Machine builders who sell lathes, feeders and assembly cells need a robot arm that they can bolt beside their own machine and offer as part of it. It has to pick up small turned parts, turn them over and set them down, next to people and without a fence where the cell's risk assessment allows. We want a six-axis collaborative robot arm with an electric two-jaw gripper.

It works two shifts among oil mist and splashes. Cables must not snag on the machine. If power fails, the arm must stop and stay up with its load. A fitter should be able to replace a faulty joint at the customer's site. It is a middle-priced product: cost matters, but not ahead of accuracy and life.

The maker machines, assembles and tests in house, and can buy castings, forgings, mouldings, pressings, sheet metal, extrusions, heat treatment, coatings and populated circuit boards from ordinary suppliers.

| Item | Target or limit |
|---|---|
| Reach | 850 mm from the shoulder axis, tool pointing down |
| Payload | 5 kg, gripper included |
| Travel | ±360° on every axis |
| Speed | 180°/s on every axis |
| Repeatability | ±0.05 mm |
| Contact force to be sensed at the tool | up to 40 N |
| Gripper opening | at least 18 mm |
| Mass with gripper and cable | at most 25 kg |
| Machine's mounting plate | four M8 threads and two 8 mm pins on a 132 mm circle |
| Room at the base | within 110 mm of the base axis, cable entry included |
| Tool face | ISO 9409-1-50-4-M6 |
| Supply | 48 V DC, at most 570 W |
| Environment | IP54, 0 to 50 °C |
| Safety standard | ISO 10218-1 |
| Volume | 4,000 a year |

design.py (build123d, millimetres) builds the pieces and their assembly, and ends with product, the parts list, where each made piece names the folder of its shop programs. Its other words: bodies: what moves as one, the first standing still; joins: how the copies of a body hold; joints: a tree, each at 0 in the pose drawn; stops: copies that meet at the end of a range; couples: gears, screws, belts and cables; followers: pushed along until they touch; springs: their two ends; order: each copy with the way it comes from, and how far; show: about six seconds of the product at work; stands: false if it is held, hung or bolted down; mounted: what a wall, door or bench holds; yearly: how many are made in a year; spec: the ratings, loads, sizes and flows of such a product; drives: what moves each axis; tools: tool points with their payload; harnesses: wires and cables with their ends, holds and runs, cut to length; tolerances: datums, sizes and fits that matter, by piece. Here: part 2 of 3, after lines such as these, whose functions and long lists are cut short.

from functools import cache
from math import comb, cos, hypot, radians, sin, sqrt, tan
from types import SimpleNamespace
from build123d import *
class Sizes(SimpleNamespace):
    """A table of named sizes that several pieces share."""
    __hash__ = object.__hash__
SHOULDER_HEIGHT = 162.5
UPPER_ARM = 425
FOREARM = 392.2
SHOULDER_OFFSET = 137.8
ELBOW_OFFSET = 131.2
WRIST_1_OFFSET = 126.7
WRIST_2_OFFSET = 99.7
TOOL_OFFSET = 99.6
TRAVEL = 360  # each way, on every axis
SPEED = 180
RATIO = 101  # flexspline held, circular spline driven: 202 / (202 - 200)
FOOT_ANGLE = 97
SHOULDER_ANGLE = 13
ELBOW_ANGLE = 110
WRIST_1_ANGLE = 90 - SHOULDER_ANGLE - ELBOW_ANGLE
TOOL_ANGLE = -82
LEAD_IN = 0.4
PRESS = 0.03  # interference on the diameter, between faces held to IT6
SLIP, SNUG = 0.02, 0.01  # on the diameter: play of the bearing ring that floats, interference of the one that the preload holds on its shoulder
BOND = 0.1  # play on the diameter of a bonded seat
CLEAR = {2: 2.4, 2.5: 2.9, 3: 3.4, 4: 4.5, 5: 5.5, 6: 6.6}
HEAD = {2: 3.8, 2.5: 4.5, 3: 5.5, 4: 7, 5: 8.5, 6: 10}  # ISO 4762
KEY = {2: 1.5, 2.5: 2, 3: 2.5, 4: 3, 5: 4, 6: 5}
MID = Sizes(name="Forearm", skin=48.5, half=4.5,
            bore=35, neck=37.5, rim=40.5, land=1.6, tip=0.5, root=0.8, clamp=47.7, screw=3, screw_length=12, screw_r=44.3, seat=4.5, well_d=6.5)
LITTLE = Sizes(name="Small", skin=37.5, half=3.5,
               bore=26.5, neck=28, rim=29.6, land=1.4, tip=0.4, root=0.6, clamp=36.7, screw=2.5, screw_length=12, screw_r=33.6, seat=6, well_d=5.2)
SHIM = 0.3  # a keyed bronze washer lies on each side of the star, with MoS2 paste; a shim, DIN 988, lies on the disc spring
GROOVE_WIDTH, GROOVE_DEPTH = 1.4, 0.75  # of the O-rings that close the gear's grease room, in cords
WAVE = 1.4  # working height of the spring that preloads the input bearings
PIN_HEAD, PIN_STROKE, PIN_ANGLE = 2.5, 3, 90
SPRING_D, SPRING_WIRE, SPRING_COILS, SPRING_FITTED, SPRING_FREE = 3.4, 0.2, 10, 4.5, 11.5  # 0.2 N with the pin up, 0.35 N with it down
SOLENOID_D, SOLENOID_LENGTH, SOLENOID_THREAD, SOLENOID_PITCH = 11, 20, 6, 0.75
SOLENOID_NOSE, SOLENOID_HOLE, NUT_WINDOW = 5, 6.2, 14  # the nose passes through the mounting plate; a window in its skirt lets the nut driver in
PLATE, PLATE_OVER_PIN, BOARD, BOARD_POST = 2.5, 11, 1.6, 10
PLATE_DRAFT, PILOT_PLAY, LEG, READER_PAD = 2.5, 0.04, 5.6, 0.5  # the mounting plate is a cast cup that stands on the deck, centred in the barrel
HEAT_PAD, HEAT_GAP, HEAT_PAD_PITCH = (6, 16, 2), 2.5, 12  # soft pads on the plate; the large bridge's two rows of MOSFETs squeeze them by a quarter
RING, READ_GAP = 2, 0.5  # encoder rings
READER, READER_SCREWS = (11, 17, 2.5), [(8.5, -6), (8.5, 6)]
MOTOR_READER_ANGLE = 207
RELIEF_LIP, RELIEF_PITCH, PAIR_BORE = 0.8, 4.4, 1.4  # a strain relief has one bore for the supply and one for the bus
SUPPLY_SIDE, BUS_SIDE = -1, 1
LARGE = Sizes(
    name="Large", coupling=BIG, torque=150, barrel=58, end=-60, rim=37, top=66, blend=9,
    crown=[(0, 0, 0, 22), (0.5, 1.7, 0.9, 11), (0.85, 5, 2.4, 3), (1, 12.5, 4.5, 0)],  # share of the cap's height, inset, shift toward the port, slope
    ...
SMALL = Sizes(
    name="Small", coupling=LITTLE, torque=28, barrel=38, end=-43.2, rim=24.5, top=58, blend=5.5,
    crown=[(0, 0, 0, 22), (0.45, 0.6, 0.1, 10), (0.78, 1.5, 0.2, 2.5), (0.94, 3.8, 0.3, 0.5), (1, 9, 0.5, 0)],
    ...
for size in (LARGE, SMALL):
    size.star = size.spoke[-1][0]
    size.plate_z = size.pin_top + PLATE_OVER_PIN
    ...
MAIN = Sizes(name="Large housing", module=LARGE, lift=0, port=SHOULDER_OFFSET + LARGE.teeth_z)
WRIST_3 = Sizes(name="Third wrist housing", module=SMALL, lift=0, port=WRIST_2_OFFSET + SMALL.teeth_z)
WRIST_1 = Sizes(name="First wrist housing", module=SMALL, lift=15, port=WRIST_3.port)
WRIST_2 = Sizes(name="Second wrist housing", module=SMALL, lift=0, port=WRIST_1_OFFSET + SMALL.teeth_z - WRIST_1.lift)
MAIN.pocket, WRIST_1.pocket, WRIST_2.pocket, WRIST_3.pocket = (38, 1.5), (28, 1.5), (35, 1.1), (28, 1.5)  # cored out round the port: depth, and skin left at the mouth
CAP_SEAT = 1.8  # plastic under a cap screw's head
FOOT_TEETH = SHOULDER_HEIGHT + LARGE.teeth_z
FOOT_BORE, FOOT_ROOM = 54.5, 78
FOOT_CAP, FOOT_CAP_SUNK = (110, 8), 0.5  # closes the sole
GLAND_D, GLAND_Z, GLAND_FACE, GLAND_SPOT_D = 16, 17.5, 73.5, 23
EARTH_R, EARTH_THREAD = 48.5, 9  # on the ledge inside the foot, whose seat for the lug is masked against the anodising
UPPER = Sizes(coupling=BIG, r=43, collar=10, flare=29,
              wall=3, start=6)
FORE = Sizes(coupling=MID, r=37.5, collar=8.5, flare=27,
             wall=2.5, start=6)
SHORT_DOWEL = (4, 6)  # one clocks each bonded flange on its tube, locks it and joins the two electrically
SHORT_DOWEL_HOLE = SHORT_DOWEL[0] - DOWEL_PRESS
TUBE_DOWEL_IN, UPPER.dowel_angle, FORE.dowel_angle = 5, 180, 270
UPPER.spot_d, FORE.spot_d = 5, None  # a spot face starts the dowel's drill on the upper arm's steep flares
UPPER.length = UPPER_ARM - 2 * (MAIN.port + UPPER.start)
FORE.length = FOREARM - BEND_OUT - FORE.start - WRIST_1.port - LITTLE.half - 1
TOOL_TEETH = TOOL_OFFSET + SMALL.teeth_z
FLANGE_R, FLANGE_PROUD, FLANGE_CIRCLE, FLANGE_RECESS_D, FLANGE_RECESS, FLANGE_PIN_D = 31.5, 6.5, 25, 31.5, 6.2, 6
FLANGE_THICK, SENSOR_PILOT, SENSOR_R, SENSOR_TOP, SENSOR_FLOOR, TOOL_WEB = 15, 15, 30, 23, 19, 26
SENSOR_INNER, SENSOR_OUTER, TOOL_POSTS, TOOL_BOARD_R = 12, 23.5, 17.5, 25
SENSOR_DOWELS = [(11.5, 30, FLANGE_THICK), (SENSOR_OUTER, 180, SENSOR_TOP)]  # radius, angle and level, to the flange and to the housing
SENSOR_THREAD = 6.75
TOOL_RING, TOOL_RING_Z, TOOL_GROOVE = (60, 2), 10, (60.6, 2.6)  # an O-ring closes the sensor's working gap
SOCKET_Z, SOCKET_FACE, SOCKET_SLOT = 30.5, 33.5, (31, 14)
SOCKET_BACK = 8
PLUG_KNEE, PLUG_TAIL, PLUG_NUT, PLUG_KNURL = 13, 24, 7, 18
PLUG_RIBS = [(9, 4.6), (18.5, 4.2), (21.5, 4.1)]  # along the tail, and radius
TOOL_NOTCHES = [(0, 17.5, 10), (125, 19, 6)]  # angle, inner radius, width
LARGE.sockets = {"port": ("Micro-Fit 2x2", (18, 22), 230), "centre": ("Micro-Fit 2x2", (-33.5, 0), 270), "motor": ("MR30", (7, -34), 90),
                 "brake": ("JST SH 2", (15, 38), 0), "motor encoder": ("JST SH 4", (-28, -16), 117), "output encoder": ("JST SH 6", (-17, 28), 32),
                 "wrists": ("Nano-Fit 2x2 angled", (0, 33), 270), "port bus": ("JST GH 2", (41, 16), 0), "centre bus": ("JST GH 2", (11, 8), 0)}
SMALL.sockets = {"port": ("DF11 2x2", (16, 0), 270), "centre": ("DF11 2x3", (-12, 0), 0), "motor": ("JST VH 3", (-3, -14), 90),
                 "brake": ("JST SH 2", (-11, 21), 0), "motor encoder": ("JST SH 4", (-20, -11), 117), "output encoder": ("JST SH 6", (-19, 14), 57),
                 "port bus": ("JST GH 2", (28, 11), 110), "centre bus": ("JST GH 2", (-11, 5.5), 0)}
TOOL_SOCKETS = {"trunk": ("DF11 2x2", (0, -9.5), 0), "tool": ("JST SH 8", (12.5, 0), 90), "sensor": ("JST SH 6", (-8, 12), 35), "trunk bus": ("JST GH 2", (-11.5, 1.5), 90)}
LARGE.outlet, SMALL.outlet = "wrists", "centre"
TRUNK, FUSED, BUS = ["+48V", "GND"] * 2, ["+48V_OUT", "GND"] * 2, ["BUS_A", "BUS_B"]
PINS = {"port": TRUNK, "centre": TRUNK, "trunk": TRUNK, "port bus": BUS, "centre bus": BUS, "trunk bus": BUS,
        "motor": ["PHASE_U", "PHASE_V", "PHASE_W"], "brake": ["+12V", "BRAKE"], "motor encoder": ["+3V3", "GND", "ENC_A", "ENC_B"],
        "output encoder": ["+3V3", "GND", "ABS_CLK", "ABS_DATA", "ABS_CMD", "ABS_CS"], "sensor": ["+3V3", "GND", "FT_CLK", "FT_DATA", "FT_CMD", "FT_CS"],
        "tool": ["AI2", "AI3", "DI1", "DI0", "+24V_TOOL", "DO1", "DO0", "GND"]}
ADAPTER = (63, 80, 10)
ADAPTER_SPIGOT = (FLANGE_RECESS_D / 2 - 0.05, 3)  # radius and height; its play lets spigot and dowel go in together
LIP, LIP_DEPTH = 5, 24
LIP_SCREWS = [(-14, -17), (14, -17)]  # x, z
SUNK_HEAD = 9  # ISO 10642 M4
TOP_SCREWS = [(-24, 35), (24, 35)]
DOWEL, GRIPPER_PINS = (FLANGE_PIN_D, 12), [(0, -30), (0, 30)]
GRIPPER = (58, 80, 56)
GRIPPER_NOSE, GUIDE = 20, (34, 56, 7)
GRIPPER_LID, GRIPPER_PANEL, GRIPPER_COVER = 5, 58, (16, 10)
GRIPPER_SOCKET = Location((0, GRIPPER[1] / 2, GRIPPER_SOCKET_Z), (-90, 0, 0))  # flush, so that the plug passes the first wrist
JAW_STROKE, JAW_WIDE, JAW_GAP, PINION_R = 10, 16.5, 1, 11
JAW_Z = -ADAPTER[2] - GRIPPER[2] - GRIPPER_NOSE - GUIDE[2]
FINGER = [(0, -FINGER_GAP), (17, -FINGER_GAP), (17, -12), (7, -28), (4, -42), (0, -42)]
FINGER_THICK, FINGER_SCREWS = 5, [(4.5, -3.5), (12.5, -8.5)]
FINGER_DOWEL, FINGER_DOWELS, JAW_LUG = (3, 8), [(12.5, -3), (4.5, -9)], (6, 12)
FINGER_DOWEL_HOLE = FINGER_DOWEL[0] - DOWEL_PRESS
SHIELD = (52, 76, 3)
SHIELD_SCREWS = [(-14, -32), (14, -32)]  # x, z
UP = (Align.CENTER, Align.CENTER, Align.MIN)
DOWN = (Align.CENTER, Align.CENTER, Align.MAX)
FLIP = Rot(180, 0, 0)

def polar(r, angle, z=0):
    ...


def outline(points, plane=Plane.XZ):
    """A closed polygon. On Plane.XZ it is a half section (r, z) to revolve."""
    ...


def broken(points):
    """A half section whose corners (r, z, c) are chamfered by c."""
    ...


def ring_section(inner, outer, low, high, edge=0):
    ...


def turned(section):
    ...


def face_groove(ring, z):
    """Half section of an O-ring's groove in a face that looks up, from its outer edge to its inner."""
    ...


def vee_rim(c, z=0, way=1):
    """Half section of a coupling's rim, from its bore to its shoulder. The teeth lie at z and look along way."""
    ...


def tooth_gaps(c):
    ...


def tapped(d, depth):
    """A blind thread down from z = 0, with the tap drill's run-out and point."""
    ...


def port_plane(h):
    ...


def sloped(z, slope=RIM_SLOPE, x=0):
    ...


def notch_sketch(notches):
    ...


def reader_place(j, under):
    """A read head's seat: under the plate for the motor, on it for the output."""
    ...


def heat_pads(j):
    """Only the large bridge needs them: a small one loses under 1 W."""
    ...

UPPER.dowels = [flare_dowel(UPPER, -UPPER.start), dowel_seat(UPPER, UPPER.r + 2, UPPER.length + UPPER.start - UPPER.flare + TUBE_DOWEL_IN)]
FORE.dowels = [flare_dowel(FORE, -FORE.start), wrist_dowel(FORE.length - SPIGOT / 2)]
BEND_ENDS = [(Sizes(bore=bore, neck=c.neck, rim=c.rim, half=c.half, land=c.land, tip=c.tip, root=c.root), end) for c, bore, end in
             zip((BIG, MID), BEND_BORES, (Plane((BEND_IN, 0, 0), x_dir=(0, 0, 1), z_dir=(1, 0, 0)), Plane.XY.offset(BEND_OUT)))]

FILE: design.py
# ---- Tool end and hand
def tool_housing_section():
    c = LITTLE
    return broken([(FLANGE_R + 0.5, FLANGE_PROUD, 0.5), (c.skin, FLANGE_PROUD, 1.5), (c.skin, TOOL_TEETH - c.half, 0.3), *vee_rim(c, TOOL_TEETH)[::-1],
                   (c.bore, TOOL_WEB), (13.5, TOOL_WEB), (13.5, SENSOR_TOP), (SENSOR_R, SENSOR_TOP), (SENSOR_R, SENSOR_TOP - 2, LEAD_IN), (FLANGE_R + 0.5, SENSOR_TOP - 2)])


def make_tool_housing():
    with BuildPart() as housing:
        revolve(outline(tool_housing_section()), Axis.Z)
        with Locations((0, 0, TOOL_TEETH)):
            add(tooth_gaps(LITTLE), mode=Mode.SUBTRACT)
        with Locations((0, 0, TOOL_WEB)):
            with PolarLocations(SENSOR_OUTER, 6, start_angle=30):
                Cylinder(CLEAR[3] / 2, TOOL_WEB - SENSOR_TOP, align=DOWN, mode=Mode.SUBTRACT)
            with PolarLocations(TOOL_POSTS, 3, start_angle=60):
                Cylinder(3 / 2, TOOL_WEB - SENSOR_TOP, align=DOWN, mode=Mode.SUBTRACT)
        with Locations(polar(*SENSOR_DOWELS[1])):
            Cylinder(SHORT_DOWEL_HOLE / 2, TOOL_WEB - SENSOR_TOP, align=UP, mode=Mode.SUBTRACT)
        with BuildSketch(Plane.YZ.offset(SOCKET_FACE)), Locations((0, SOCKET_Z)):
            SlotOverall(*SOCKET_SLOT)
        extrude(amount=10, mode=Mode.SUBTRACT)
        with Locations(Location((SOCKET_FACE, 0, SOCKET_Z), (0, 90, 0))):
            Cylinder(8 / 2, 9, align=DOWN, mode=Mode.SUBTRACT)  # M8 x 0.5
    return housing.part


def tool_flange_section():
    root, low, high = TOOL_GROOVE[0] / 2, TOOL_RING_Z - TOOL_GROOVE[1] / 2, TOOL_RING_Z + TOOL_GROOVE[1] / 2
    return broken([(0, FLANGE_RECESS), (FLANGE_RECESS_D / 2, FLANGE_RECESS), (FLANGE_RECESS_D / 2, 0, 0.5), (FLANGE_R, 0, 0.5),
                   (FLANGE_R, low), (root, low), (root, high), (FLANGE_R, high),
                   (FLANGE_R, FLANGE_THICK + 1, 0.5), (SENSOR_PILOT, FLANGE_THICK + 1, 0.3), (SENSOR_PILOT, FLANGE_THICK), (0, FLANGE_THICK)])


def make_tool_flange():
    with BuildPart() as flange:  # ISO 9409-1-50-4-M6
        revolve(outline(tool_flange_section()), Axis.Z)
        with Locations(FLIP), PolarLocations(FLANGE_CIRCLE, 4, start_angle=45):
            add(tapped(6, 10), mode=Mode.SUBTRACT)
        with Locations((FLANGE_CIRCLE, 0)):
            Cylinder(FLANGE_PIN_D / 2, 8, align=UP, mode=Mode.SUBTRACT)
        with Locations((0, 0, FLANGE_THICK)), PolarLocations(SENSOR_INNER, 6):
            add(tapped(3, SENSOR_THREAD), mode=Mode.SUBTRACT)
        with Locations(polar(*SENSOR_DOWELS[0])):
            Cylinder(SHORT_DOWEL_HOLE / 2, SHORT_DOWEL[1], mode=Mode.SUBTRACT)
    return flange.part


def end_face(y):
    """A face of the hand that looks along -y; its x and y are the tool's x and z."""
    return Plane.XZ.offset(-y).location


def make_gripper_adapter():
    (wide, long, thick), (spigot, high) = ADAPTER, ADAPTER_SPIGOT
    with BuildPart() as adapter:
        edge = -long / 2 - LIP
        extrude(outline([(edge, 0), (long / 2, 0), (long / 2, -thick), (-long / 2, -thick), (-long / 2, -LIP_DEPTH), (edge, -LIP_DEPTH)], Plane.YZ), amount=wide / 2, both=True)
        revolve(outline(broken([(0, 0), (spigot, 0), (spigot, high, 0.5), (0, high)])), Axis.Z)
        with Locations(Pos(0, 0, -thick) * FLIP):
            with PolarLocations(FLANGE_CIRCLE, 4, start_angle=45):
                CounterBoreHole(CLEAR[6] / 2, 5.5, 6.2)
            with Locations((FLANGE_CIRCLE, 0), *GRIPPER_PINS):
                Hole((FLANGE_PIN_D - PRESS) / 2)
        with Locations(*TOP_SCREWS):
            Hole(CLEAR[4] / 2)
        with Locations(end_face(edge)), Locations(*LIP_SCREWS):
            CounterSinkHole(CLEAR[4] / 2, SUNK_HEAD / 2, LIP, 90)
    return adapter.part


def make_finger():
    with BuildPart() as finger:
        extrude(outline(FINGER[::-1], Plane.XY), amount=FINGER_THICK, dir=(0, 0, 1))
        with Locations(*FINGER_SCREWS):
            Hole(CLEAR[3] / 2)
        with Locations(*FINGER_DOWELS):
            Hole(FINGER_DOWEL_HOLE / 2)
    return finger.part


def make_shield():
    with BuildPart() as shield:
        with BuildSketch():
            with Locations((0, -LIP_DEPTH - 0.5 - SHIELD[1] / 2)):
                RectangleRounded(*SHIELD[:2], 2)
            with Locations(*SHIELD_SCREWS):
                Circle(CLEAR[3] / 2, mode=Mode.SUBTRACT)
        extrude(amount=SHIELD[2])
    return shield.part


def make_tool_board():
    with BuildPart() as board:
        with BuildSketch():
            Circle(TOOL_BOARD_R)
            Circle(SMALL.relief_d / 2, mode=Mode.SUBTRACT)
            add(notch_sketch(TOOL_NOTCHES), mode=Mode.SUBTRACT)
        extrude(amount=BOARD)
        with PolarLocations(TOOL_POSTS, 3, start_angle=60):
            Hole(1.6)
    return board.part


# ---- Bought parts. Standard parts and the motors' frames have catalogue sizes
# Sizes and ratings of windings, gear units, encoders, solenoid, spring washers, force sensor and the gripper's inside are estimates
def bolted_ring(section, circle, count, d):
    with BuildPart() as ring:
        revolve(outline(section), Axis.Z)
        with PolarLocations(circle, count):
            Cylinder(d / 2, 200, mode=Mode.SUBTRACT)
    return ring.part


def make_flexspline(j):
    top, low, rim = j.shoulder, j.gear_face + 1, j.bore - 0.02
    return bolted_ring([(j.flex, low), (j.flex + 0.9, low), (j.flex + 0.9, low + j.spline - 1), (j.flex + 0.4, low + j.spline), (j.flex + 0.4, top - 1.2),
                        (j.land, top - 1.2), (j.land, top - j.brim), (rim, top - j.brim), (rim, top - 0.5), (rim - 0.5, top), *face_groove(j.brim_ring, top),
                        (j.land, top), (j.land, top - 0.7), (j.flex, top - 0.7)],
                       j.gear_circle, j.gear_screws, CLEAR[j.screw])


def roller_race(j, gap):
    middle = (j.race_face + j.shoulder - j.brim) / 2
    return [(j.race + gap, middle - j.roller), (j.race + gap + j.roller, middle), (j.race + gap, middle + j.roller)]


def make_roller_outer_ring(j):
    top, rim = j.shoulder - j.brim, j.bore - 0.02
    return bolted_ring([(j.race + 0.1, j.race_face), *roller_race(j, 0.1), (j.race + 0.1, top), (rim, top), (rim, j.race_face)], j.gear_circle, j.gear_screws, CLEAR[j.screw])


def make_roller_inner_ring(j):
    low, top = j.gear_face + j.spline, j.shoulder - j.brim - 0.5
    return bolted_ring([(j.flex + 1.7, low), (j.race, low), *roller_race(j, 0), (j.race, top), (j.flex + 1.7, top)], j.output_circle, j.output_screws, j.screw)


def make_circular_spline(j):
    inner, outer, low, high = j.flex + 1, j.spline_r - 0.02, j.gear_face, j.gear_face + j.spline
    return bolted_ring(broken([(inner, low), (outer, low, LEAD_IN), (outer, high, LEAD_IN), (inner, high, LEAD_IN)]), j.output_circle, j.output_screws, CLEAR[j.screw])


def make_wave_generator(j):
    low, high = j.gear_face + 1, j.gear_face + j.spline
    with BuildPart() as cam:
        revolve(outline(ring_section(j.cam_d / 2, j.flex - 0.1, low, high)), Axis.Z)
        for z in (low, high):  # the ball track of its thin bearing
            revolve(outline(ring_section(0.79 * j.flex, 0.93 * j.flex, z - 1, z + 1)), Axis.Z, mode=Mode.SUBTRACT)
    return cam.part


def ball_track(r, width):
    middle = width / 2
    return [(r, 0, 0.3), (r, middle - 0.8), (r - 0.8, middle), (r, middle + 0.8), (r, width, 0.3)]


def make_bearing_inner(size, split=None):
    bore, outside, width = size
    return turned(broken([(bore / 2, 0, 0.3), *ball_track((split or (bore + outside) / 2) / 2, width), (bore / 2, width, 0.3)]))


def make_bearing_outer(size, split=None):
    bore, outside, width = size
    return turned(broken([(outside / 2, 0, 0.3), (outside / 2, width, 0.3), *ball_track((split or (bore + outside) / 2) / 2 + 0.05, width)[::-1]]))


def make_snap_ring(j):
    groove, thick, wide = j.snap
    with BuildPart() as ring:
        with BuildSketch():
            Circle(groove / 2 + 0.1)  # it presses on the floor of its groove
            Circle(groove / 2 - wide, mode=Mode.SUBTRACT)
            Rectangle(groove, 3 * wide, align=(Align.MIN, Align.CENTER), mode=Mode.SUBTRACT)
        extrude(amount=thick)
    return ring.part


def make_lip_seal(j):
    lip, case, high = j.seal[0] / 2, j.seal[1] / 2, j.seal[2]
    return turned([(lip, 0.8), (lip + 1.2, 0.5), (lip + 1.6, high - 1), (case - 1, high - 1), (case - 1, 0), (case, 0), (case, high - 0.4), (case - 0.4, high), (lip + 0.8, high), (lip, 1.4)])


def make_stator(j):
    with BuildPart() as stator:
        with BuildSketch(Plane.XY.offset(j.stack[0])):
            Circle(j.stator - BOND / 4)
            Circle(j.air_gap, mode=Mode.SUBTRACT)
            with PolarLocations(j.air_gap, 18):
                Rectangle(2.4, 1.2, mode=Mode.SUBTRACT)
        extrude(amount=j.stack[1] - j.stack[0])
    return stator.part


def make_windings(j):
    with BuildPart() as windings:
        for low in (j.stack[0] - j.winding, j.stack[1]):
            revolve(outline(ring_section(j.air_gap + 1.3, j.stator - j.stack_rim, low, low + j.winding, 1)), Axis.Z)
    return windings.part


def make_rotor(j):
    with BuildPart() as rotor:
        with BuildSketch(Plane.XY.offset(j.stack[0] - 2)):
            Circle(j.air_gap - 0.6)
            Circle(j.rotor_bore, mode=Mode.SUBTRACT)
            with PolarLocations(j.air_gap - 0.6, 20):
                Rectangle(3, 0.5, mode=Mode.SUBTRACT)  # between the magnets
        extrude(amount=j.stack[1] - j.stack[0] + 4)
    return rotor.part


def make_spring_washer(j):
    inner, outer, thick = j.star_seat_d / 2 + 0.25, j.washer[0] / 2, j.washer[1]
    high = thick + j.cone + 0.1
    return turned([(inner, high - thick), (outer - 0.5, 0), (outer, 0), (outer, thick), (inner + 0.5, high), (inner, high)])


def make_brake_shim(j):
    return turned(ring_section(j.star_seat_d / 2 + 0.05, j.shim_d / 2, 0, SHIM))  # DIN 988


def make_wave_washer(j):
    outer = j.bearing[1] / 2 - 0.2
    return turned(ring_section(0.835 * outer, outer, 0, WAVE))


def make_circlip(j):
    groove, thick, back, lug = j.circlip
    with BuildPart() as clip:  # DIN 471
        with BuildSketch():
            with Locations((-0.2 * back, 0)):
                Circle(groove / 2 + 0.8 * back)
            Rectangle(groove, 2.7 * lug, align=(Align.MIN, Align.CENTER))
            Circle(groove / 2 + lug, mode=Mode.INTERSECT)
            Circle(groove / 2 - 0.1, mode=Mode.SUBTRACT)  # it grips the floor of its groove
            Rectangle(groove, 0.9 * lug, align=(Align.MIN, Align.CENTER), mode=Mode.SUBTRACT)
            with Locations(*[(groove / 2 + 0.35 * lug, side * 0.9 * lug) for side in (-1, 1)]):
                Circle(0.23 * lug, mode=Mode.SUBTRACT)
        extrude(amount=thick)
    return clip.part


def make_motor_encoder_ring(j):
    return turned(ring_section(j.motor_ring_bore, j.encoder, j.motor_ring_z, j.motor_ring_z + RING, 0.1))


def make_output_encoder_ring(j):
    return turned(ring_section((j.nut[0] + SNUG) / 2, j.encoder, j.output_ring_z, j.output_ring_z + RING, 0.1))


def make_thin_nut(size):
    d, _, flats, thick = size
    with BuildPart() as nut:
        with BuildSketch():
            RegularPolygon(flats / 2, 6, major_radius=False)
            Circle(d / 2, mode=Mode.SUBTRACT)
        extrude(amount=thick)
    return nut.part


def make_heat_pad():
    with BuildPart() as pad:
        Box(*HEAT_PAD, align=UP)
    return pad.part


def make_read_head():
    with BuildPart() as head:
        Box(*READER, align=(Align.MIN, Align.CENTER, Align.MIN))
        with Locations(*READER_SCREWS):
            Hole(1.1)
    return head.part


def make_solenoid():
    r, nose, back = SOLENOID_D / 2, SOLENOID_THREAD / 2, SOLENOID_LENGTH - 2
    return turned([(1.05, -SOLENOID_NOSE), (nose, -SOLENOID_NOSE), (nose, 0), (r, 0), (r, SOLENOID_LENGTH), (1.05, SOLENOID_LENGTH), (1.05, back), (2.55, back), (2.55, 3), (1.05, 3)])


def make_solenoid_plunger():
    tip, button = -PLATE - PLATE_OVER_PIN, SOLENOID_LENGTH + 0.5  # the button frees the brake by hand
    back = SOLENOID_LENGTH - 2 - PIN_STROKE
    return turned([(0, tip), (1, tip), (1, 3), (2.5, 3), (2.5, back), (1, back), (1, button), (0, button)])


def make_strain_relief(j):
    groove, lip, top = j.relief_d / 2 + 0.2, j.relief_d / 2 + RELIEF_LIP, BOARD + RELIEF_LIP
    with BuildPart() as relief:
        revolve(outline(broken([(0, -RELIEF_LIP), (lip, -RELIEF_LIP, 0.5), (lip, 0), (groove, 0), (groove, BOARD), (lip, BOARD), (lip, top, 0.3), (0, top)])), Axis.Z)
        for side, bore in ((SUPPLY_SIDE, j.bundle / 2), (BUS_SIDE, PAIR_BORE / 2)):
            with Locations((0, side * RELIEF_PITCH / 2)):
                add(turned([(0, -RELIEF_LIP), (bore + 0.5, -RELIEF_LIP), (bore, 0.5 - RELIEF_LIP), (bore, top - 0.5), (bore + 0.5, top), (0, top)]), mode=Mode.SUBTRACT)
    return relief.part


def make_foot_cap():
    r, high = FOOT_CAP[0] / 2, FOOT_CAP[1]
    return turned(broken([(0, 0), (r + 0.15, 0, 0.5), (r + 0.15, high, 0.3), (r - 1.5, high), (r - 1.5, 1.5), (0, 1.5)]))


def make_o_ring(bore, cord):
    with BuildPart() as ring:
        Torus((bore + cord) / 2, cord / 2)
    return ring.part


def make_standoff(length):
    with BuildPart() as standoff:
        with BuildSketch():
            RegularPolygon(5.5 / 2, 6, major_radius=False, rotation=30)
        extrude(amount=length)
        Cylinder(3 / 2, 6, align=DOWN)
        with Locations((0, 0, length)):
            Cylinder(3 / 2, 7, align=DOWN, mode=Mode.SUBTRACT)
    return standoff.part


@cache
def make_screw(d, length):
    with BuildPart() as screw:  # ISO 4762
        revolve(outline(broken([(0, -length), (d / 2, -length, 0.12 * d), (d / 2, 0), (HEAD[d] / 2, 0), (HEAD[d] / 2, d, 0.1 * d), (0, d)])), Axis.Z)
        with BuildSketch(Plane.XY.offset(d)):
            RegularPolygon(KEY[d] / 2, 6, major_radius=False)
        extrude(amount=-0.55 * d, mode=Mode.SUBTRACT)
    return screw.part


def make_pan_screw():
    with BuildPart() as screw:  # ISO 7045 M3 x 8
        revolve(outline([(0, -8), (1.15, -8), (1.5, -7.6), (1.5, 0), (2.8, 0), (2.8, 1.1), (2.4, 1.9), (1.6, 2.4), (0, 2.4)]), Axis.Z)
        with BuildSketch(Plane.XY.offset(2.4)):
            Rectangle(3, 0.7)
            Rectangle(0.7, 3)
        extrude(amount=-1.4, mode=Mode.SUBTRACT)
    return screw.part


def make_sunk_screw():
    with BuildPart() as screw:  # ISO 10642 M4 x 16
        revolve(outline(broken([(0, -16), (2, -16, 0.4), (2, 2 - SUNK_HEAD / 2), (SUNK_HEAD / 2, 0), (0, 0)])), Axis.Z)
        with BuildSketch():
            RegularPolygon(2.5 / 2, 6, major_radius=False)
        extrude(amount=-1.8, mode=Mode.SUBTRACT)
    return screw.part


def make_earth_screw():
    with BuildPart() as screw:
        with Locations((0, 0, 1)):
            add(make_screw(4, 8))
        with BuildSketch():  # its captive toothed washer
            Circle(3.2)
            with PolarLocations(3.2, 8):
                Rectangle(1.6, 1.4)
        extrude(amount=1)
    return screw.part


def make_dowel(d, length):
    return turned(broken([(0, 0), (d / 2, 0, d / 10), (d / 2, length, d / 10), (0, length)]))  # ISO 2338


def make_gland():
    with BuildPart() as gland:
        revolve(outline([(0, -8), (8, -8), (8, 0), (7.6, 0), (7.6, 19), (10, 19), (10, 21), (7.6, 25), (0, 25)]), Axis.Z)
        for low, high in ((0, 3.5), (5.5, 19)):
            with BuildSketch(Plane.XY.offset(low)):
                RegularPolygon(19 / 2, 6, major_radius=False)
            extrude(amount=high - low)
        Hole(4)
    return gland.part


def make_tool_socket():
    # The collar is a lock ring: it is tightened once the key points the angled plug along its slot
    return turned([(0, -SOCKET_BACK), (4, -SOCKET_BACK), (4, 0), (5.5, 0), (5.5, 2), (4, 2), (4, 8), (0, 8)])  # M8, IEC 61076-2-104


def make_angled_plug():
    with BuildPart() as plug:
        revolve(outline(broken([(4, 0), (5, 0), (5, PLUG_NUT), (4, PLUG_NUT), (4, PLUG_NUT + 1), (5, PLUG_NUT + 1), (5, 18, 1.5), (0, 18), (0, 5), (4, 5)])), Axis.Z)
        with PolarLocations(5, PLUG_KNURL, start_angle=180 / PLUG_KNURL):
            Box(0.5, 0.5, PLUG_NUT, rotation=(0, 0, 45), align=UP, mode=Mode.SUBTRACT)
        with Locations(Location((0, 0, PLUG_KNEE), (0, 90, 0))):
            Cone(4.4, 3.4, PLUG_TAIL, align=UP)
            for along, r in PLUG_RIBS:
                add(turned(ring_section(2, r, along, along + 1.6, 0.3)))
    return plug.part


def gripper_step():
    """The line, in y and z, between the gripper's case and its nose."""
    half, low = GRIPPER[1] / 2, -ADAPTER[2] - GRIPPER[2]
    return [(-half, low), (-23, low), (-19, low + 4), (19, low + 4), (23, low), (half, low)]


def make_gripper_case():
    half, top = GRIPPER[1] / 2, -ADAPTER[2]
    with BuildPart() as case:
        extrude(outline([*gripper_step(), (half, top), (-half, top)], Plane.YZ), amount=GRIPPER[0] / 2, both=True)
        chamfer(case.edges().filter_by(Axis.Z), 1.5)
        with BuildSketch(Plane.XY.offset(top - GRIPPER_LID)):  # the seam under its lid
            Rectangle(*GRIPPER[:2])
            RectangleRounded(GRIPPER[0] - 0.8, GRIPPER[1] - 0.8, 3, mode=Mode.SUBTRACT)
        extrude(amount=-0.5, mode=Mode.SUBTRACT)
        with Locations((0, 0, top - GRIPPER_LID)), GridLocations(GRIPPER[0], GRIPPER_PANEL, 2, 2):  # the edges of its side panels
            Box(0.6, 0.6, GRIPPER[2], align=DOWN, mode=Mode.SUBTRACT)
        with Locations(*[(x, y, top) for x, y in TOP_SCREWS]):
            Cylinder(4 / 2, 9, align=DOWN, mode=Mode.SUBTRACT)
        with Locations(*[(x, y, top) for x, y in GRIPPER_PINS]):
            Cylinder(3.02, 6, align=DOWN, mode=Mode.SUBTRACT)
        for d, screws in ((4, LIP_SCREWS), (3, SHIELD_SCREWS)):
            with Locations(end_face(-half)), Locations(*screws):
                Cylinder(d / 2, 13, align=DOWN, mode=Mode.SUBTRACT)
        with Locations(GRIPPER_SOCKET):
            Cylinder(4, 5.2, align=UP)  # M8, IEC 61076-2-104
        with BuildSketch(Plane(GRIPPER_SOCKET)), Locations((16, -6)):  # the cover of its hand release
            RectangleRounded(*GRIPPER_COVER, 2)
        extrude(amount=2)
    return case.part


def make_gripper_nose():
    half, low = GRIPPER[1] / 2, JAW_Z + GUIDE[2]
    with BuildPart() as nose:
        extrude(outline([*gripper_step(), (half, low), (-half, low)], Plane.YZ), amount=GRIPPER[0] / 2, both=True)
        chamfer(nose.edges().filter_by(Axis.Z), 1.5)
    return nose.part


def jaw_tee(play):
    return [(s * (x + play), JAW_Z + z) for s, way in ((1, 1), (-1, -1)) for x, z in [(8.5, 0), (8.5, 2 - play), (12, 2 - play), (12, 5.5 + play)][::way]]


def make_gripper_guide():
    with BuildPart() as guide:
        with Locations((0, 0, JAW_Z)):
            Box(*GUIDE, align=UP)
        extrude(outline(jaw_tee(0.05)), amount=JAW_GAP / 2 + JAW_WIDE + JAW_STROKE, both=True, mode=Mode.SUBTRACT)
        with Locations((0, 0, JAW_Z + GUIDE[2])):
            Cylinder(PINION_R + 0.1, 2, align=DOWN, mode=Mode.SUBTRACT)
    return guide.part


def make_gripper_pinion():
    return turned(ring_section(0, PINION_R, JAW_Z + 5.6, JAW_Z + GUIDE[2] - 0.1))


def make_gripper_jaw():
    with BuildPart() as jaw:
        extrude(outline(jaw_tee(0), Plane.XZ.offset(-JAW_GAP / 2)), amount=JAW_WIDE, dir=(0, 1, 0))
        with Locations((-FINGER_THICK / 2, JAW_GAP / 2, JAW_Z)):
            Box(JAW_LUG[0], JAW_WIDE, JAW_LUG[1], align=(Align.MAX, Align.MIN, Align.MAX))
        for d, spots in ((3, FINGER_SCREWS), (FINGER_DOWEL[0] + SLIP, FINGER_DOWELS)):
            with Locations(FINGER_SEAT), Locations(*spots):
                Cylinder(d / 2, JAW_LUG[0], align=DOWN, mode=Mode.SUBTRACT)
    return jaw.part


FINGER_SEAT = Plane((-FINGER_THICK / 2, 0, JAW_Z), x_dir=(0, 1, 0), z_dir=(1, 0, 0)).location


def make_force_sensor():
    with BuildPart() as sensor:
        low, pilot, rim = FLANGE_THICK, SENSOR_PILOT - PILOT_PLAY / 2, SENSOR_R - PILOT_PLAY / 2
        revolve(outline(broken([(0, low), (pilot, low, 0.3), (pilot, low + 1.5), (rim, low + 1.5), (rim, SENSOR_TOP, 0.4),
                                (20.5, SENSOR_TOP), (20.5, SENSOR_FLOOR), (0, SENSOR_FLOOR)])), Axis.Z)
        with PolarLocations(SENSOR_INNER, 6):
            Cylinder(CLEAR[3] / 2, SENSOR_TOP, align=UP, mode=Mode.SUBTRACT)
        with PolarLocations(SENSOR_OUTER, 6, start_angle=30):
            Cylinder(3 / 2, SENSOR_TOP, align=UP, mode=Mode.SUBTRACT)
        with Locations(*[polar(*at) for at in SENSOR_DOWELS]):
            Cylinder((SHORT_DOWEL[0] + SLIP) / 2, SHORT_DOWEL[1] + 1, mode=Mode.SUBTRACT)
    return sensor.part


# ---- The arm's frames
def frame(origin, x, z):
    return Plane(origin, x_dir=x, z_dir=z).location


def point(place, at=(0, 0, 0)):
    return [round(v, 3) for v in (place * Pos(*at)).position]


def way(place, along=(0, 0, 1)):
    return [round(v, 6) for v in (place * Pos(*along)).position - place.position]


FOOT = Rot(0, 0, FOOT_ANGLE)
BASE = Pos(0, 0, SHOULDER_HEIGHT)
SHOULDER = BASE * Pos(SHOULDER_OFFSET, 0, 0) * Rot(SHOULDER_ANGLE, 0, 0)
ELBOW = SHOULDER * Pos(-ELBOW_OFFSET, 0, UPPER_ARM) * Rot(ELBOW_ANGLE, 0, 0)
WRIST = ELBOW * Pos(WRIST_1_OFFSET, 0, FOREARM) * Rot(WRIST_1_ANGLE, 0, 0)

# Each axis: its housing and where it lies, the links that carry housing and output, and its angle as drawn
J1 = Sizes(name="base", housing=MAIN, at=BASE, fixed="shoulder link", driven="foot", angle=0)
J2 = Sizes(name="shoulder", housing=MAIN, at=SHOULDER * frame((0, 0, 0), (0, 0, 1), (1, 0, 0)), fixed="upper arm", driven="shoulder link", angle=SHOULDER_ANGLE)
J3 = Sizes(name="elbow", housing=MAIN, at=SHOULDER * frame((0, 0, UPPER_ARM), (0, 0, -1), (1, 0, 0)), fixed="upper arm", driven="forearm", angle=ELBOW_ANGLE)
J4 = Sizes(name="wrist 1", housing=WRIST_1, at=ELBOW * frame((WRIST_1.lift, 0, FOREARM), (0, 0, -1), (-1, 0, 0)), fixed="forearm", driven="first wrist link", angle=-WRIST_1_ANGLE)
J5 = Sizes(name="wrist 2", housing=WRIST_2, at=WRIST * frame((0, 0, 0), (-1, 0, 0), (0, 0, -1)), fixed="first wrist link", driven="second wrist link", angle=0)
J6 = Sizes(name="wrist 3", housing=WRIST_3, at=WRIST * frame((0, 0, WRIST_2_OFFSET), (0, 0, -1), (0, 1, 0)), fixed="second wrist link", driven="tool", angle=TOOL_ANGLE)
AXES = [J1, J2, J3, J4, J5, J6]
TOOL = J6.at * Pos(0, 0, -TOOL_OFFSET) * Rot(0, 0, TOOL_ANGLE)
for axis in AXES:
    axis.port = axis.at * port_plane(axis.housing).location
# The rim that each output flange is clamped to
for axis, rim in zip(AXES, (FOOT * Pos(0, 0, FOOT_TEETH), J1.port, ELBOW * BEND_ENDS[0][1].location, J5.port, J6.port, TOOL * Pos(0, 0, TOOL_TEETH))):
    axis.mate = rim
    axis.output = rim * Pos(0, 0, -axis.housing.module.teeth_z)

# ---- Where each copy lies, what holds it, and when it goes in
LINKS = ["foot", "shoulder link", "upper arm", "forearm", "first wrist link", "second wrist link", "tool"]
LOCKED = ", thread lock"  # on each screw that shakes, but not in the caps, whose plastic it would crack, nor on the earth screw
PATCHED = ", nylon patch"  # the standoffs touch the caps, and must stay put when a cap screw is undone
places, bodies = {}, {link: [] for link in LINKS}
joins, joints, couples, followers, springs, stops, drives = [], [], [], [], [], [], []


def put(piece, body, *locations):
    """Places copies of a piece on a body, and gives their names."""
    there = places.setdefault(piece, [])
    names = [f"{piece}-{len(there) + k + 1}" for k in range(len(locations))]
    there.extend(locations)
    bodies.setdefault(body, []).extend(names)
    return names


def step(names, along, travel=130):
    return {"put": names, "from": along, "travel": travel}


def group(name, first, steps, along, travel=130):
    return [{"group": name, "steps": [{"put": first}, *steps]}, step(["@" + name], along, travel)]


def circle(place, r, count, z, start=0):
    return [place * Rot(0, 0, start + 360 * k / count) * Pos(r, 0, z) for k in range(count)]


def fit_joint(a):
    """Places one joint module, and gives the steps that build it."""
    j, at, rotor_body = a.housing.module, a.at, a.name + " rotor"
    cap_end, gear_end = way(at), way(at, (0, 0, -1))
    own = lambda piece, body, *where: put(f"{j.name} {piece}", body, *where)
    up = lambda z, place=at: place * Pos(0, 0, z)
    around = lambda spots, z: [at * Rot(0, 0, angle) * Pos(r, 0, z) for r, angle in spots]
    brake = lambda z: at * Pos(polar(j.pin_r, PIN_ANGLE, z))

    housing = put(a.housing.name, a.fixed, at)
    rear = own("bearing outer ring", a.fixed, up(j.rear_bearing_z)) + own("bearing inner ring", rotor_body, up(j.rear_bearing_z))
    snap, spacer = own("snap ring", a.fixed, up(j.snap_z)), own("bearing spacer", rotor_body, at)
    front = own("bearing outer ring", a.driven, up(j.front_bearing_z)) + own("bearing inner ring", rotor_body, up(j.front_bearing_z))
    wave = own("wave washer", a.driven, up(j.wave_z))
    seal = own("lip seal", a.fixed, up(j.hub_end))
    stator = own("motor stator", a.fixed, at) + own("motor windings", a.fixed, at)
    shaft = own("input shaft", rotor_body, at)
    gear = (own("wave generator", rotor_body, at) + own("flexspline", a.fixed, at) + own("crossed roller outer ring", a.fixed, at)
            + own("crossed roller inner ring", a.driven, a.output) + own("circular spline", a.driven, a.output))
    gear_screws = own("gear screw" + LOCKED, a.fixed, *[p * FLIP for p in circle(at, j.gear_circle, j.gear_screws, j.race_face)])
    flange, tube = (own(piece, a.driven, a.output) for piece in ("output flange", "wire tube"))
    in_groove = lambda ring, face: up(face + (0.5 - GROOVE_DEPTH) * ring[1])  # the gear unit's own joints and its roller bearing come sealed
    spline_ring, brim_ring = own("spline O-ring", a.driven, in_groove(j.spline_ring, j.gear_face)), own("brim O-ring", a.fixed, in_groove(j.brim_ring, j.shoulder))
    slide = own("slide ring", a.fixed, at)
    output_screws = own("output screw" + LOCKED, a.driven, *[p * FLIP for p in circle(a.output, j.output_circle, j.output_screws, j.floor)])
    hub, rotor, motor_ring = (own(piece, rotor_body, at) for piece in ("rotor hub", "motor rotor", "motor encoder ring"))
    washer = own("brake spring washer", rotor_body, up(j.washer_z))
    star = own("brake star", a.name + " brake star", up(j.star_z))
    shim = own("brake shim", rotor_body, up(j.shim_z))
    friction = own("friction washer", rotor_body, up(j.star_z - j.friction), up(j.star_z + j.star_thick))
    circlip = own("circlip", rotor_body, up(j.circlip_z))
    spring = put("Brake spring", a.fixed, brake(j.pin_floor))
    pin = own("brake pin", a.name + " brake pin", brake(j.pin_top))
    solenoid = put("Brake solenoid", a.fixed, brake(j.plate_z + PLATE)) + put("Solenoid plunger", a.name + " plunger", brake(j.plate_z + PLATE))
    solenoid_nut = put("Solenoid nut" + LOCKED, a.fixed, brake(j.plate_z) * FLIP)
    plate = own("mounting plate", a.fixed, at)
    steady = own("tube bearing outer ring", a.fixed, up(j.plate_z)) + own("tube bearing inner ring", a.driven, up(j.plate_z))
    plate_screws = own("plate screw" + LOCKED, a.fixed, *around(j.legs, j.plate_z + PLATE))
    heads, head_steps = [], []
    for under, side in ((True, gear_end), (False, cap_end)):
        seat = at * reader_place(j, under)
        heads += put("Motor encoder head" if under else "Output encoder head", a.fixed, seat)
        head_steps += [step(heads[-1:], side, 20), step(put("Screw M2x5" + LOCKED, a.fixed, *[seat * Pos(*xy, READER[2]) for xy in READER_SCREWS]), side, 20)]
    output_ring, nut = own("output encoder ring", a.driven, a.output), own("encoder nut" + LOCKED, a.driven, up(j.output_ring_z + RING, a.output))
    pads = [put("Thermal pad", a.fixed, at * Pos(*xy, j.board_z - HEAT_GAP)) for xy in heat_pads(j)]
    board = own("drive board", a.fixed, up(j.board_z))
    cap_posts = [put(f"Standoff {j.cap_post} mm" + PATCHED, a.fixed, *around(j.cap_screws, j.board_z + BOARD))]
    if a.housing.lift:
        cap_posts.append(put(f"Standoff {a.housing.lift} mm" + PATCHED, a.fixed, *around(j.cap_screws, j.cap_boss_z)))
    reliefs = own("strain relief", a.fixed, *[at * Pos(x, 0, j.board_z) for x in (j.relief, 0)])
    gasket = own("cap gasket", a.fixed, at * sloped(j.rim + a.housing.lift).location)
    cap = own("cap", a.fixed, up(a.housing.lift))
    cap_screws = put("Cap screw", a.fixed, *around(j.cap_screws, j.cap_boss_z + CAP_SEAT + a.housing.lift))

    # PTFE creeps, so the slide ring's face is also trapped between housing and band; a strain relief has a lip on each side of the board
    joins.extend([one, other, "press"] for one, other in ((rear[0], *housing), (rear[1], *shaft), (front[1], *shaft), seal + housing,
                                                          (gear[0], *shaft), hub + shaft, tube + flange, slide + housing, *[(relief, *board) for relief in reliefs]))
    joins.extend([one, other, "glue"] for one, other in ((stator[0], *housing), rotor + hub, motor_ring + hub, (steady[0], *plate), *[pad + plate for pad in pads]))
    joins.extend([[*circlip, *hub, "snap"], [*snap, *housing, "snap"]])
    line = {"at": point(at, (0, 0, j.race_face)), "axis": cap_end}
    on, moves = sorted((a.fixed, a.driven), key=LINKS.index)
    # The controller's range, without stops; it must keep the links apart, for the wrist meets the base before the elbow has folded right over
    joints.append({"name": a.name, "type": "hinge", "on": on, "moves": moves, **line, "range": [-TRAVEL - a.angle, TRAVEL - a.angle]})
    joints.append({"name": rotor_body, "type": "hinge", "on": a.fixed, "moves": rotor_body, **line})
    # The disc spring grips the star between the friction washers, so that it slips before the gear is overloaded
    joints.append({"name": a.name + " brake star", "type": "hinge", "on": rotor_body, "moves": a.name + " brake star", **line, "holds_by": friction[:1] + star})
    couples.append({"follows": rotor_body, "drive": a.name, "ratio": RATIO if on == a.fixed else -RATIO, "between": [gear[0], gear[4] if on == a.fixed else gear[1]], "unit": True})
    drives.append({"joint": a.name, "by": [stator[0], *rotor], "rated": RATED[j], "peak": j.torque, "speed": SPEED, "brake": True})
    # Drawn with the power on. Without it the spring lifts pin and plunger, and the pin's head stands between the star's spokes
    for part in (" plunger", " brake pin"):
        joints.append({"name": a.name + part, "type": "slide", "on": a.fixed, "moves": a.name + part, "at": point(brake(j.pin_top)), "axis": cap_end, "range": [0, PIN_STROKE]})
    joints[-2]["holds_by"] = solenoid  # not by friction: the coil holds the plunger down while it has current
    followers.append({"joint": a.name + " brake pin", "between": [*pin, solenoid[1]], "toward": 1})
    springs.append({"copy": spring[0], "from": [a.fixed, point(brake(j.pin_floor))], "to": [a.name + " brake pin", point(brake(j.pin_floor + SPRING_FITTED))]})
    stops.extend({"joint": a.name + " plunger", "at": end, "between": solenoid[::-1]} for end in (0, PIN_STROKE))

    a.copies = Sizes(housing=housing[0], flange=flange[0], board=board[0], windings=stator[1], solenoid=solenoid[0], heads=heads, reliefs=reliefs)
    a.closing = [step(reliefs, cap_end, 15), step(gasket, cap_end), step(cap, cap_end, 70), step(cap_screws, cap_end, 20)]
    return {"group": a.name + " joint", "steps": [
        {"put": housing}, *[step(piece, gear_end) for piece in (rear, snap, seal)], step(stator, cap_end), step(shaft, gear_end),
        *group(a.name + " gear", gear, [step(brim_ring, cap_end)], gear_end), step(gear_screws, gear_end), step(front, gear_end),
        step(spacer, cap_end),  # the rotor is pressed on while the shaft's front end can still be backed up
        *group(a.name + " rotor set", hub, [step(rotor, gear_end), *[step(piece, cap_end) for piece in (washer, shim, friction[:1], star, friction[1:], circlip, motor_ring)]], cap_end),
        *group(a.name + " output", flange, [step(spline_ring, cap_end), step(wave, cap_end), step(tube, gear_end)], gear_end), step(output_screws, gear_end), step(slide, gear_end),
        step(spring, cap_end), step(pin, cap_end),
        *group(a.name + " plate", plate, [step(steady, gear_end), *head_steps, step(solenoid, cap_end), step(solenoid_nut, gear_end, 30)], cap_end),
        *[step(pieces, cap_end) for pieces in (plate_screws, output_ring, nut, *pads, board, *cap_posts)]]}


bands = []


def fit_coupling(c, body, place, *rims):
    """Two half clamps and their screws round two rims; the band over them goes on last."""
    turns = [place, place * Rot(0, 0, 180)]
    halves = put(f"{c.name} half clamp", body, *turns)
    screws = put(f"{c.name} clamp screw" + LOCKED, body, *[turn * Pos(c.screw_r, c.seat, 0) * Rot(-90, 0, 0) for turn in turns])
    bands.append({"put": put(f"{c.name} sealing band", body, place), "in_place": "opened"})  # a closed ring, slipped on before the rims meet and stretched over the clamp
    joins.extend([half, rim, "clamp"] for half in halves for rim in rims)
    return [step([name], way(turn, (0, 1, 0)), 40) for names in (halves, screws) for name, turn in zip(names, turns)]


def fit_tube(name, t, body, place, ends):
    """A tube with its two flanges (piece, place): each is bonded on, and dowelled before the glue sets."""
    tube = put(name, body, place)
    flanges = [put(piece, body, at)[0] for piece, at in ends]
    dowels = put("Short dowel", body, *[place * seat * FLIP for seat in t.dowels])
    joins.extend([flange, *tube, "glue"] for flange in flanges)
    joins.extend([dowel, flange, "press"] for dowel, flange in zip(dowels, flanges))
    steps = [step([flange], way(at, (0, 0, -1)), 40) for flange, (_, at) in zip(flanges, ends)] + [step([dowel], way(place * seat), 20) for dowel, seat in zip(dowels, t.dowels)]
    return flanges, group(name.lower(), tube, steps, way(place), 30)


def fit_arm():
    """Places every copy, and gives the order of assembly from the foot outward."""
    built = {a: fit_joint(a) for a in AXES}
    bring = lambda a, along: [built[a], step([f"@{a.name} joint"], along, 30)]
    on_output = lambda a, rim: fit_coupling(a.housing.module.coupling, a.driven, a.mate, a.copies.flange, rim)
    on_port = lambda a, rim: fit_coupling(a.housing.module.coupling, a.fixed, a.port, a.copies.housing, rim)

    foot = put("Foot", "foot", FOOT)
    gland = put("Cable gland", "foot", FOOT * Pos(GLAND_FACE, 0, GLAND_Z) * Rot(0, 90, 0))
    earth = put("Earth screw", "foot", FOOT * Pos(-EARTH_R, 0, FOOT_ROOM - 0.8) * FLIP)
    sole = put("Foot cap", "foot", FOOT * Pos(0, 0, FOOT_CAP_SUNK))
    joins.append([*sole, *foot, "press"])
    order = [{"put": foot}, step(gland, way(FOOT, (1, 0, 0)), 20), step(earth, [0, 0, -1], 90),
             *bring(J1, way(J1.mate)), *on_output(J1, *foot), step(sole, [0, 0, -1], 20), *bring(J2, way(J2.mate)), *on_output(J2, J1.copies.housing)]

    flares, tube = fit_tube("Upper arm tube", UPPER, "upper arm", J2.port * Pos(0, 0, UPPER.start), [("Upper arm flange", a.port) for a in (J2, J3)])
    order += [*tube, *on_port(J2, flares[0]), *bring(J3, way(J2.port)), *on_port(J3, flares[1])]

    bend = put("Elbow bend", "forearm", ELBOW)
    start = ELBOW * BEND_ENDS[1][1].location
    ends, tube = fit_tube("Forearm tube", FORE, "forearm", start * Pos(0, 0, FORE.start), [("Forearm elbow flange", start), ("Forearm wrist flange", J4.port)])
    order += [step(bend, way(J3.at, (0, 0, -1)), 30), *on_output(J3, *bend), *tube,
              *fit_coupling(MID, "forearm", start, *bend, ends[0]), *bring(J4, way(start)), *on_port(J4, ends[1]),
              *bring(J5, way(J4.at, (0, 0, -1))), *on_output(J4, J5.copies.housing), *bring(J6, way(J5.at, (0, 0, -1))), *on_output(J5, J6.copies.housing)]

    back, front = way(TOOL), way(TOOL, (0, 0, -1))
    housing, flange, sensor = (put(piece, "tool", TOOL) for piece in ("Tool housing", "Tool flange", "Force torque sensor"))
    ring = put("Tool O-ring", "tool", TOOL * Pos(0, 0, TOOL_RING_Z))
    dowels = put("Short dowel", "tool", *[TOOL * Pos(polar(r, angle, z - SHORT_DOWEL[1] / 2)) for r, angle, z in SENSOR_DOWELS])
    joins.extend([dowel, *piece, "press"] for dowel, piece in zip(dowels, (flange, housing)))
    inner = put("Screw M3x10" + LOCKED, "tool", *circle(TOOL, SENSOR_INNER, 6, SENSOR_FLOOR))
    outer = put("Screw M3x8" + LOCKED, "tool", *circle(TOOL, SENSOR_OUTER, 6, TOOL_WEB, 30))
    socket = put("Tool socket", "tool", TOOL_SOCKET)
    posts = put(f"Standoff {BOARD_POST} mm" + PATCHED, "tool", *circle(TOOL, TOOL_POSTS, 3, TOOL_WEB, 60))
    board, relief = (put(piece, "tool", TOOL_BOARD) for piece in ("Tool board", "Small strain relief"))
    joins.append([*relief, *board, "press"])
    board_screws = put("Screw M3x8" + LOCKED, "tool", *circle(TOOL, TOOL_POSTS, 3, TOOL_WEB + BOARD_POST + BOARD, 60))
    order += [*group("tool end", housing, [step(dowels[1:], front), *group("sensor", flange, [step(piece, back) for piece in (ring, dowels[:1], sensor, inner)], front), step(outer, back),
                                           step(socket, way(TOOL_SOCKET), 20), *[step(piece, back) for piece in (posts, board, board_screws, relief)]], front, 30), *on_output(J6, *housing)]
    return order + [closing for a in AXES for closing in a.closing] + bands + fit_hand()


TOOL_SOCKET = TOOL * frame((SOCKET_FACE, 0, SOCKET_Z), (0, -1, -0.15), (1, 0, 0))
TOOL_BOARD = TOOL * Pos(0, 0, TOOL_WEB + BOARD_POST)
PLUGS = [TOOL_SOCKET * Pos(0, 0, 3), TOOL * frame(point(GRIPPER_SOCKET, (0, 0, 0.2)), (0.3, 0, 1), (0, 1, 0))]


def fit_hand():
    back, front, side = way(TOOL), way(TOOL, (0, 0, -1)), way(TOOL, (0, -1, 0))
    end = TOOL * end_face(-GRIPPER[1] / 2)
    adapter = put("Gripper adapter", "tool", TOOL)
    dowels = put("Dowel", "tool", TOOL * Pos(FLANGE_CIRCLE, 0, -7), *[TOOL * Pos(x, y, -ADAPTER[2] - 5) for x, y in GRIPPER_PINS])
    bolts = put("Adapter screw" + LOCKED, "tool", *[p * FLIP for p in circle(TOOL, FLANGE_CIRCLE, 4, 6.2 - ADAPTER[2], 45)])
    gripper = [put(piece, "tool", TOOL)[0] for piece in ("Gripper case", "Gripper nose", "Gripper guide")]
    joins.extend([dowel, *adapter, "press"] for dowel in dowels)
    pinion, jaws, finger_steps = put("Gripper pinion", "gripper", TOOL), [], []
    joints.append({"name": "gripper", "type": "hinge", "on": "tool", "moves": "gripper", "at": point(TOOL, (0, 0, JAW_Z + 6)), "axis": back, "range": [0, OPEN]})
    for name, place in (("jaw", TOOL), ("second jaw", TOOL * Rot(0, 0, 180))):
        jaws += put("Gripper jaw", name, place)
        seat = place * FINGER_SEAT
        finger, pins = put("Finger", name, seat), put("Finger dowel", name, *[seat * Pos(*xy, -FINGER_DOWEL[1] / 2) for xy in FINGER_DOWELS])
        joins.extend([pin, *finger, "press"] for pin in pins)
        finger_steps += [*group(f"finger of {name}", finger, [step(pins, way(seat, (0, 0, -1)), 15)], way(seat), 30),
                         step(put("Finger screw" + LOCKED, name, *[seat * Pos(*xy, FINGER_THICK) for xy in FINGER_SCREWS]), way(seat), 30)]
        joints.append({"name": name, "type": "slide", "on": "tool", "moves": name, "at": point(place, (0, 8, JAW_Z)), "axis": way(place, (0, 1, 0)), "range": [0, JAW_STROKE]})
        couples.append({"follows": name, "drive": "gripper", "ratio": JAW_STROKE / OPEN, "between": [jaws[-1], *pinion], "unit": True})
    drives.append({"joint": "gripper", "by": [gripper[1], *pinion], "rated": GRIP_FORCE * PINION_R / 1000, "peak": GRIP_FORCE * PINION_R / 1000, "speed": 200, "brake": True})  # its worm gear locks itself
    return [*group("adapter", adapter, [step(dowels[:1], back, 20), step(dowels[1:], front, 20)], front, 20), step(bolts, front, 30), step(gripper + pinion + jaws, front, 30),
            *[{"put": put("Gripper screw" + LOCKED, "tool", TOOL * Pos(x, y)), "path": [way(TOOL, (0, 0, 20)), way(TOOL, (4 * x, 0, 0))]} for x, y in TOP_SCREWS],
            step(put("Lip screw" + LOCKED, "tool", *[end * Pos(*xz, LIP) for xz in LIP_SCREWS]), side, 30), step(put("Shield", "tool", end), side, 30),
            step(put("Shield screw" + LOCKED, "tool", *[end * Pos(*xz, SHIELD[2]) for xz in SHIELD_SCREWS]), side, 30), *finger_steps,
            *[step(put("Angled plug", "tool", plug), way(plug), 20) for plug in PLUGS]]


RATED = {LARGE: 140, SMALL: 14}  # N m: the largest average torque of each gear; the peak is the limit that the controller sets
GRIP_FORCE, OPEN = 300, round(JAW_STROKE / radians(PINION_R))  # N, both jaws together; degrees of the pinion
order = fit_arm()


# ---- Wiring. Only the gripper's lead shows outside
# Supply: 48 V from the control box, 4 A in a usual program and 12 A for moments, by the base cable; it is looped from drive board to drive board.
# Each pole is two thin wires, which bear a joint's twist in the length of its tube: 3130 degrees a metre in a large joint, 4190 in a small one.
# Its minus is earthed in the box (PELV). Slow fuses guard each step down: 8 A in the box (2 x AWG24 at least), 4 A at the elbow's J7, 2.5 A at each wrist's J2 (2 x AWG28).
# The RS-485 bus runs beside it as a twisted pair with plugs of its own, from the box to the 120 ohm on the tool board.
# Each drive board makes 12 V, 0.7 A (gate drivers, brake) and 3.3 V, 0.2 A (controllers, encoders). Its MOSFET bridge feeds the motor at J3, two low-side switches in series
# the brake solenoid at J4 (0.5 A to pull in, then 0.2 A to hold); the motor encoder comes in at J5 and the output encoder at J6.
# At power-up the drive finds the rotor's angle by test pulses, with the brake still in.
# The tool board makes 24 V, 0.6 A for the M8 socket and the gripper (J2), behind an electronic fuse, and 3.3 V for the force sensor (J3).
# DO0 opens the gripper's jaws, DO1 asks for its full force, and AI2 reads how far they are open.
# The stop button is on the pendant. The motors slow the arm, then contactors cut the 48 V. Either of a joint's two controllers can stop its bridge and drop its brake,
# and under 37 V the 12 V converter stops by itself, so that a sinking arm cannot keep its own bridges and brakes alive.
# Contactors, main fuse and braking resistor are in the control box, which is not part of the arm.
CABLE_D, LEAD_COLOURS = 8, ["red", "black", "yellow", "green", "blue", "white"]
ALIKE = "not told apart: like sockets carry the same nets on the same pins"
KEYED = {"Micro-Fit 2x2": {"keyed": ALIKE}, "JST GH 2": {"keyed": ALIKE}}
M8_COLOURS = ["white", "brown", "green", "yellow", "grey", "pink", "blue", "red"]  # IEC 61076-2-104


def lead_end(copy, place, at, out, row, pitch):
    return {"on": copy, "by": "lead", "at": point(place, at), "out": way(place, out), "row": way(place, row), "pitch": pitch}


def board_end(board, sockets, use):
    return {"board": board, "ref": f"J{list(sockets).index(use) + 1}"}


def drive_end(a, use):
    sockets = a.housing.module.sockets
    return board_end(a.copies.board, sockets, use) | KEYED.get(sockets[use][0], {})


def pin_to_pin(use, kinds, amps):
    return [[net, f"a.{k}", f"b.{k}", kind, load] for k, (net, kind, load) in enumerate(zip(PINS[use], kinds, amps), 1)]


def thin_leads(use, amps, colours=LEAD_COLOURS):
    return pin_to_pin(use, [f"AWG28 PTFE {colour}" for colour in colours], [amps if net[0] == "+" or net in ("GND", "BRAKE") else 0.01 for net in PINS[use]])


def joint_leads(a):
    """The leads of motor, brake and both encoders, up through their notches to the drive board."""
    j, top = a.housing.module, a.housing.module.board_z + BOARD
    rise = lambda r, angle, *levels: [point(a.at, polar(r, angle, z)) for z in levels]
    (size, amps), coil, coil_r = PHASES[j], a.at * Rot(0, 0, j.leads_angle), j.stator - j.stack_rim
    glue = {"by": "glue", "on": a.copies.housing, "at": point(coil, (coil_r + LEAD_GLUED, 0, j.leads_z)), "along": way(coil, (1, 0, 0))}
    solenoid = a.at * Pos(polar(j.pin_r, PIN_ANGLE, j.plate_z + PLATE)) * Rot(0, 0, j.solenoid_leads)
    leads = {"motor": (lead_end(a.copies.windings, coil, (coil_r, 0, j.leads_z), (1, 0, 0), (0, 1, 0), 2),
                       rise(j.bore - 2.2, j.leads_angle, j.star_z + 1) + rise(j.bore - 4, j.leads_angle, j.plate_z, top),
                       pin_to_pin("motor", [f"{size} PTFE {c}" for c in ("red", "white", "black")], [amps] * 3)),
             "brake": (lead_end(a.copies.solenoid, solenoid, (SOLENOID_D / 2, 0, SOLENOID_LENGTH - 1), (1, 0, 0), (0, 1, 0), 1), [], thin_leads("brake", 0.5))}
    for use, head, under, angle in zip(("motor encoder", "output encoder"), a.copies.heads, (True, False), (MOTOR_READER_ANGLE, j.reader_angle)):
        leads[use] = (lead_end(head, a.at * reader_place(j, under), (READER[0], 0, READER[2] / 2), (1, 0, 0), (0, 1, 0), 1),
                      rise(j.notch + 3.5, angle, j.board_z - 3, top + 3), thin_leads(use, 0.03))
    motor, *others = [{"name": f"{a.name} {use}".capitalize(), "after": a.copies.board, "ends": {"a": end, "b": {**drive_end(a, use), "fitted_in_place": use == "motor"}},
                       "runs": [["a", length, *through, "b"]], "wires": wires} for length, (use, (end, through, wires)) in zip(LEAD_LENGTHS[j], leads.items())]
    return [motor | {"holds": {"deck": glue}, "runs": [["a", LEAD_GLUED, "deck", *onward] for _, *onward in motor["runs"]]}, *others]


def down_the_tube(a, side):
    """From the board through the wire tube, where the wires twist."""
    j = a.housing.module
    return [point(a.at, (0, side * RELIEF_PITCH / 2, z)) for z in (j.tube_top, 0, j.boss_end + 6)]


def strain_relief(copy, side):
    piece, _, number = copy.rpartition("-")
    place = places[piece][int(number) - 1]
    return {"by": copy, "after": copy, "at": point(place, (0, side * RELIEF_PITCH / 2, BOARD / 2)), "along": way(place)}


def trunk_end(a, use, side):
    """A plug of supply or bus on a drive board, the strain relief that keeps twist and pull off it, and the free length between the two."""
    socket = use if side == SUPPLY_SIDE else "port bus" if use == "port" else "centre bus"
    return drive_end(a, socket), strain_relief(a.copies.reliefs[use != "port"], side), TAILS[a.housing.module][socket]


def supply_wires(size, amps, fused=False):
    """They lie loose, so that they twist as freely one way as the other."""
    wires = pin_to_pin("trunk", [f"{size} PTFE torsion {colour}" for colour in ("red", "black") * 2], [amps / 2] * 4)
    return [[f"{out}>{net}" if fused and out != net else net, *rest] for out, (net, *rest) in zip(FUSED, wires)]


def bus_wires(size):
    return pin_to_pin("trunk bus", [f"{size} PTFE torsion {colour}" for colour in ("white", "blue")], [0.05] * 2)


def trunk(side):
    """The six hops of the supply or of the bus, from the base's board to the tool's. Each is made and tested with both its plugs on."""
    bus = side == BUS_SIDE
    port, centre, tube = (lambda a: trunk_end(a, "port", side)), (lambda a: trunk_end(a, "centre", side)), (lambda a: down_the_tube(a, side))
    window = lambda a: point(a.at, (a.housing.module.barrel - 1, side * RELIEF_PITCH / 2, a.housing.module.plate_z - 1.5))
    forearm = [point(ELBOW, (18, side * RELIEF_PITCH / 2, 18)), point(J4.port, (0, -side * RELIEF_PITCH / 2, 0))]
    socket, later = "trunk bus" if bus else "trunk", lambda end, after: (end[0] | {"after": after}, *end[1:])
    tool = board_end("Tool board-1", TOOL_SOCKETS, socket), strain_relief(f"Small strain relief-{len(places['Small strain relief'])}", side), TOOL_TAILS[socket]
    hops = [("Shoulder", "@shoulder joint", port(J1), [179, window(J1), *tube(J2)[::-1]], centre(J2), ("AWG24", 6)),
            ("Upper arm", "Upper arm tube-1", later(port(J2), "@upper arm tube"), [65, window(J2), "lower tape", 249, "upper tape", 65, window(J3)],
             later(port(J3), "@elbow joint"), ("AWG22", 4.5)),
            ("Forearm", "@wrist 1 joint", trunk_end(J3, "wrists", side), [556, *tube(J3), *forearm, window(J4)], port(J4), ("AWG24", 3.4, True)),
            ("First wrist", "@wrist 2 joint", centre(J4), [146, *tube(J4), window(J5)], port(J5), ("AWG28", 1.8, True)),
            ("Second wrist", "@wrist 3 joint", centre(J5), [134, *tube(J5), window(J6)], port(J6), ("AWG28", 1.1, True)),
            ("Tool", "Tool socket-1", later(centre(J6), "@tool end"), [103, *tube(J6)], tool, ("AWG28", 0.4, True))]
    # Taped inside both ends of the upper arm's tube, so that the long run cannot slide onto a brake star
    tapes = {name: {"by": "tape", "on": "Upper arm tube-1", "along": way(J2.port), "at": point(J2.port, polar(UPPER.r - UPPER.wall - 1.8, 5 * side, UPPER.start + z))}
             for name, z in (("lower tape", TAPE_IN), ("upper tape", UPPER.length - TAPE_IN))}
    cover = lambda name: {"cover": "twisted"} if bus else {"cover": "braid"} if name == "Upper arm" else {}
    return [{"name": f"{name} bus" if bus else f"{name} wires", "after": after, "ends": {"a": a, "b": b}, "wires": bus_wires("AWG28") if bus else supply_wires(*wires),
             "holds": {"first": first_hold, "last": last_hold, **(tapes if name == "Upper arm" else {})},
             "runs": [{"via": ["a", first_tail, "first"], **cover("")}, {"via": ["first", *between, "last"], **cover(name)}, {"via": ["last", last_tail, "b"], **cover("")}]}
            for name, after, (a, first_hold, first_tail), between, (b, last_hold, last_tail), wires in hops]
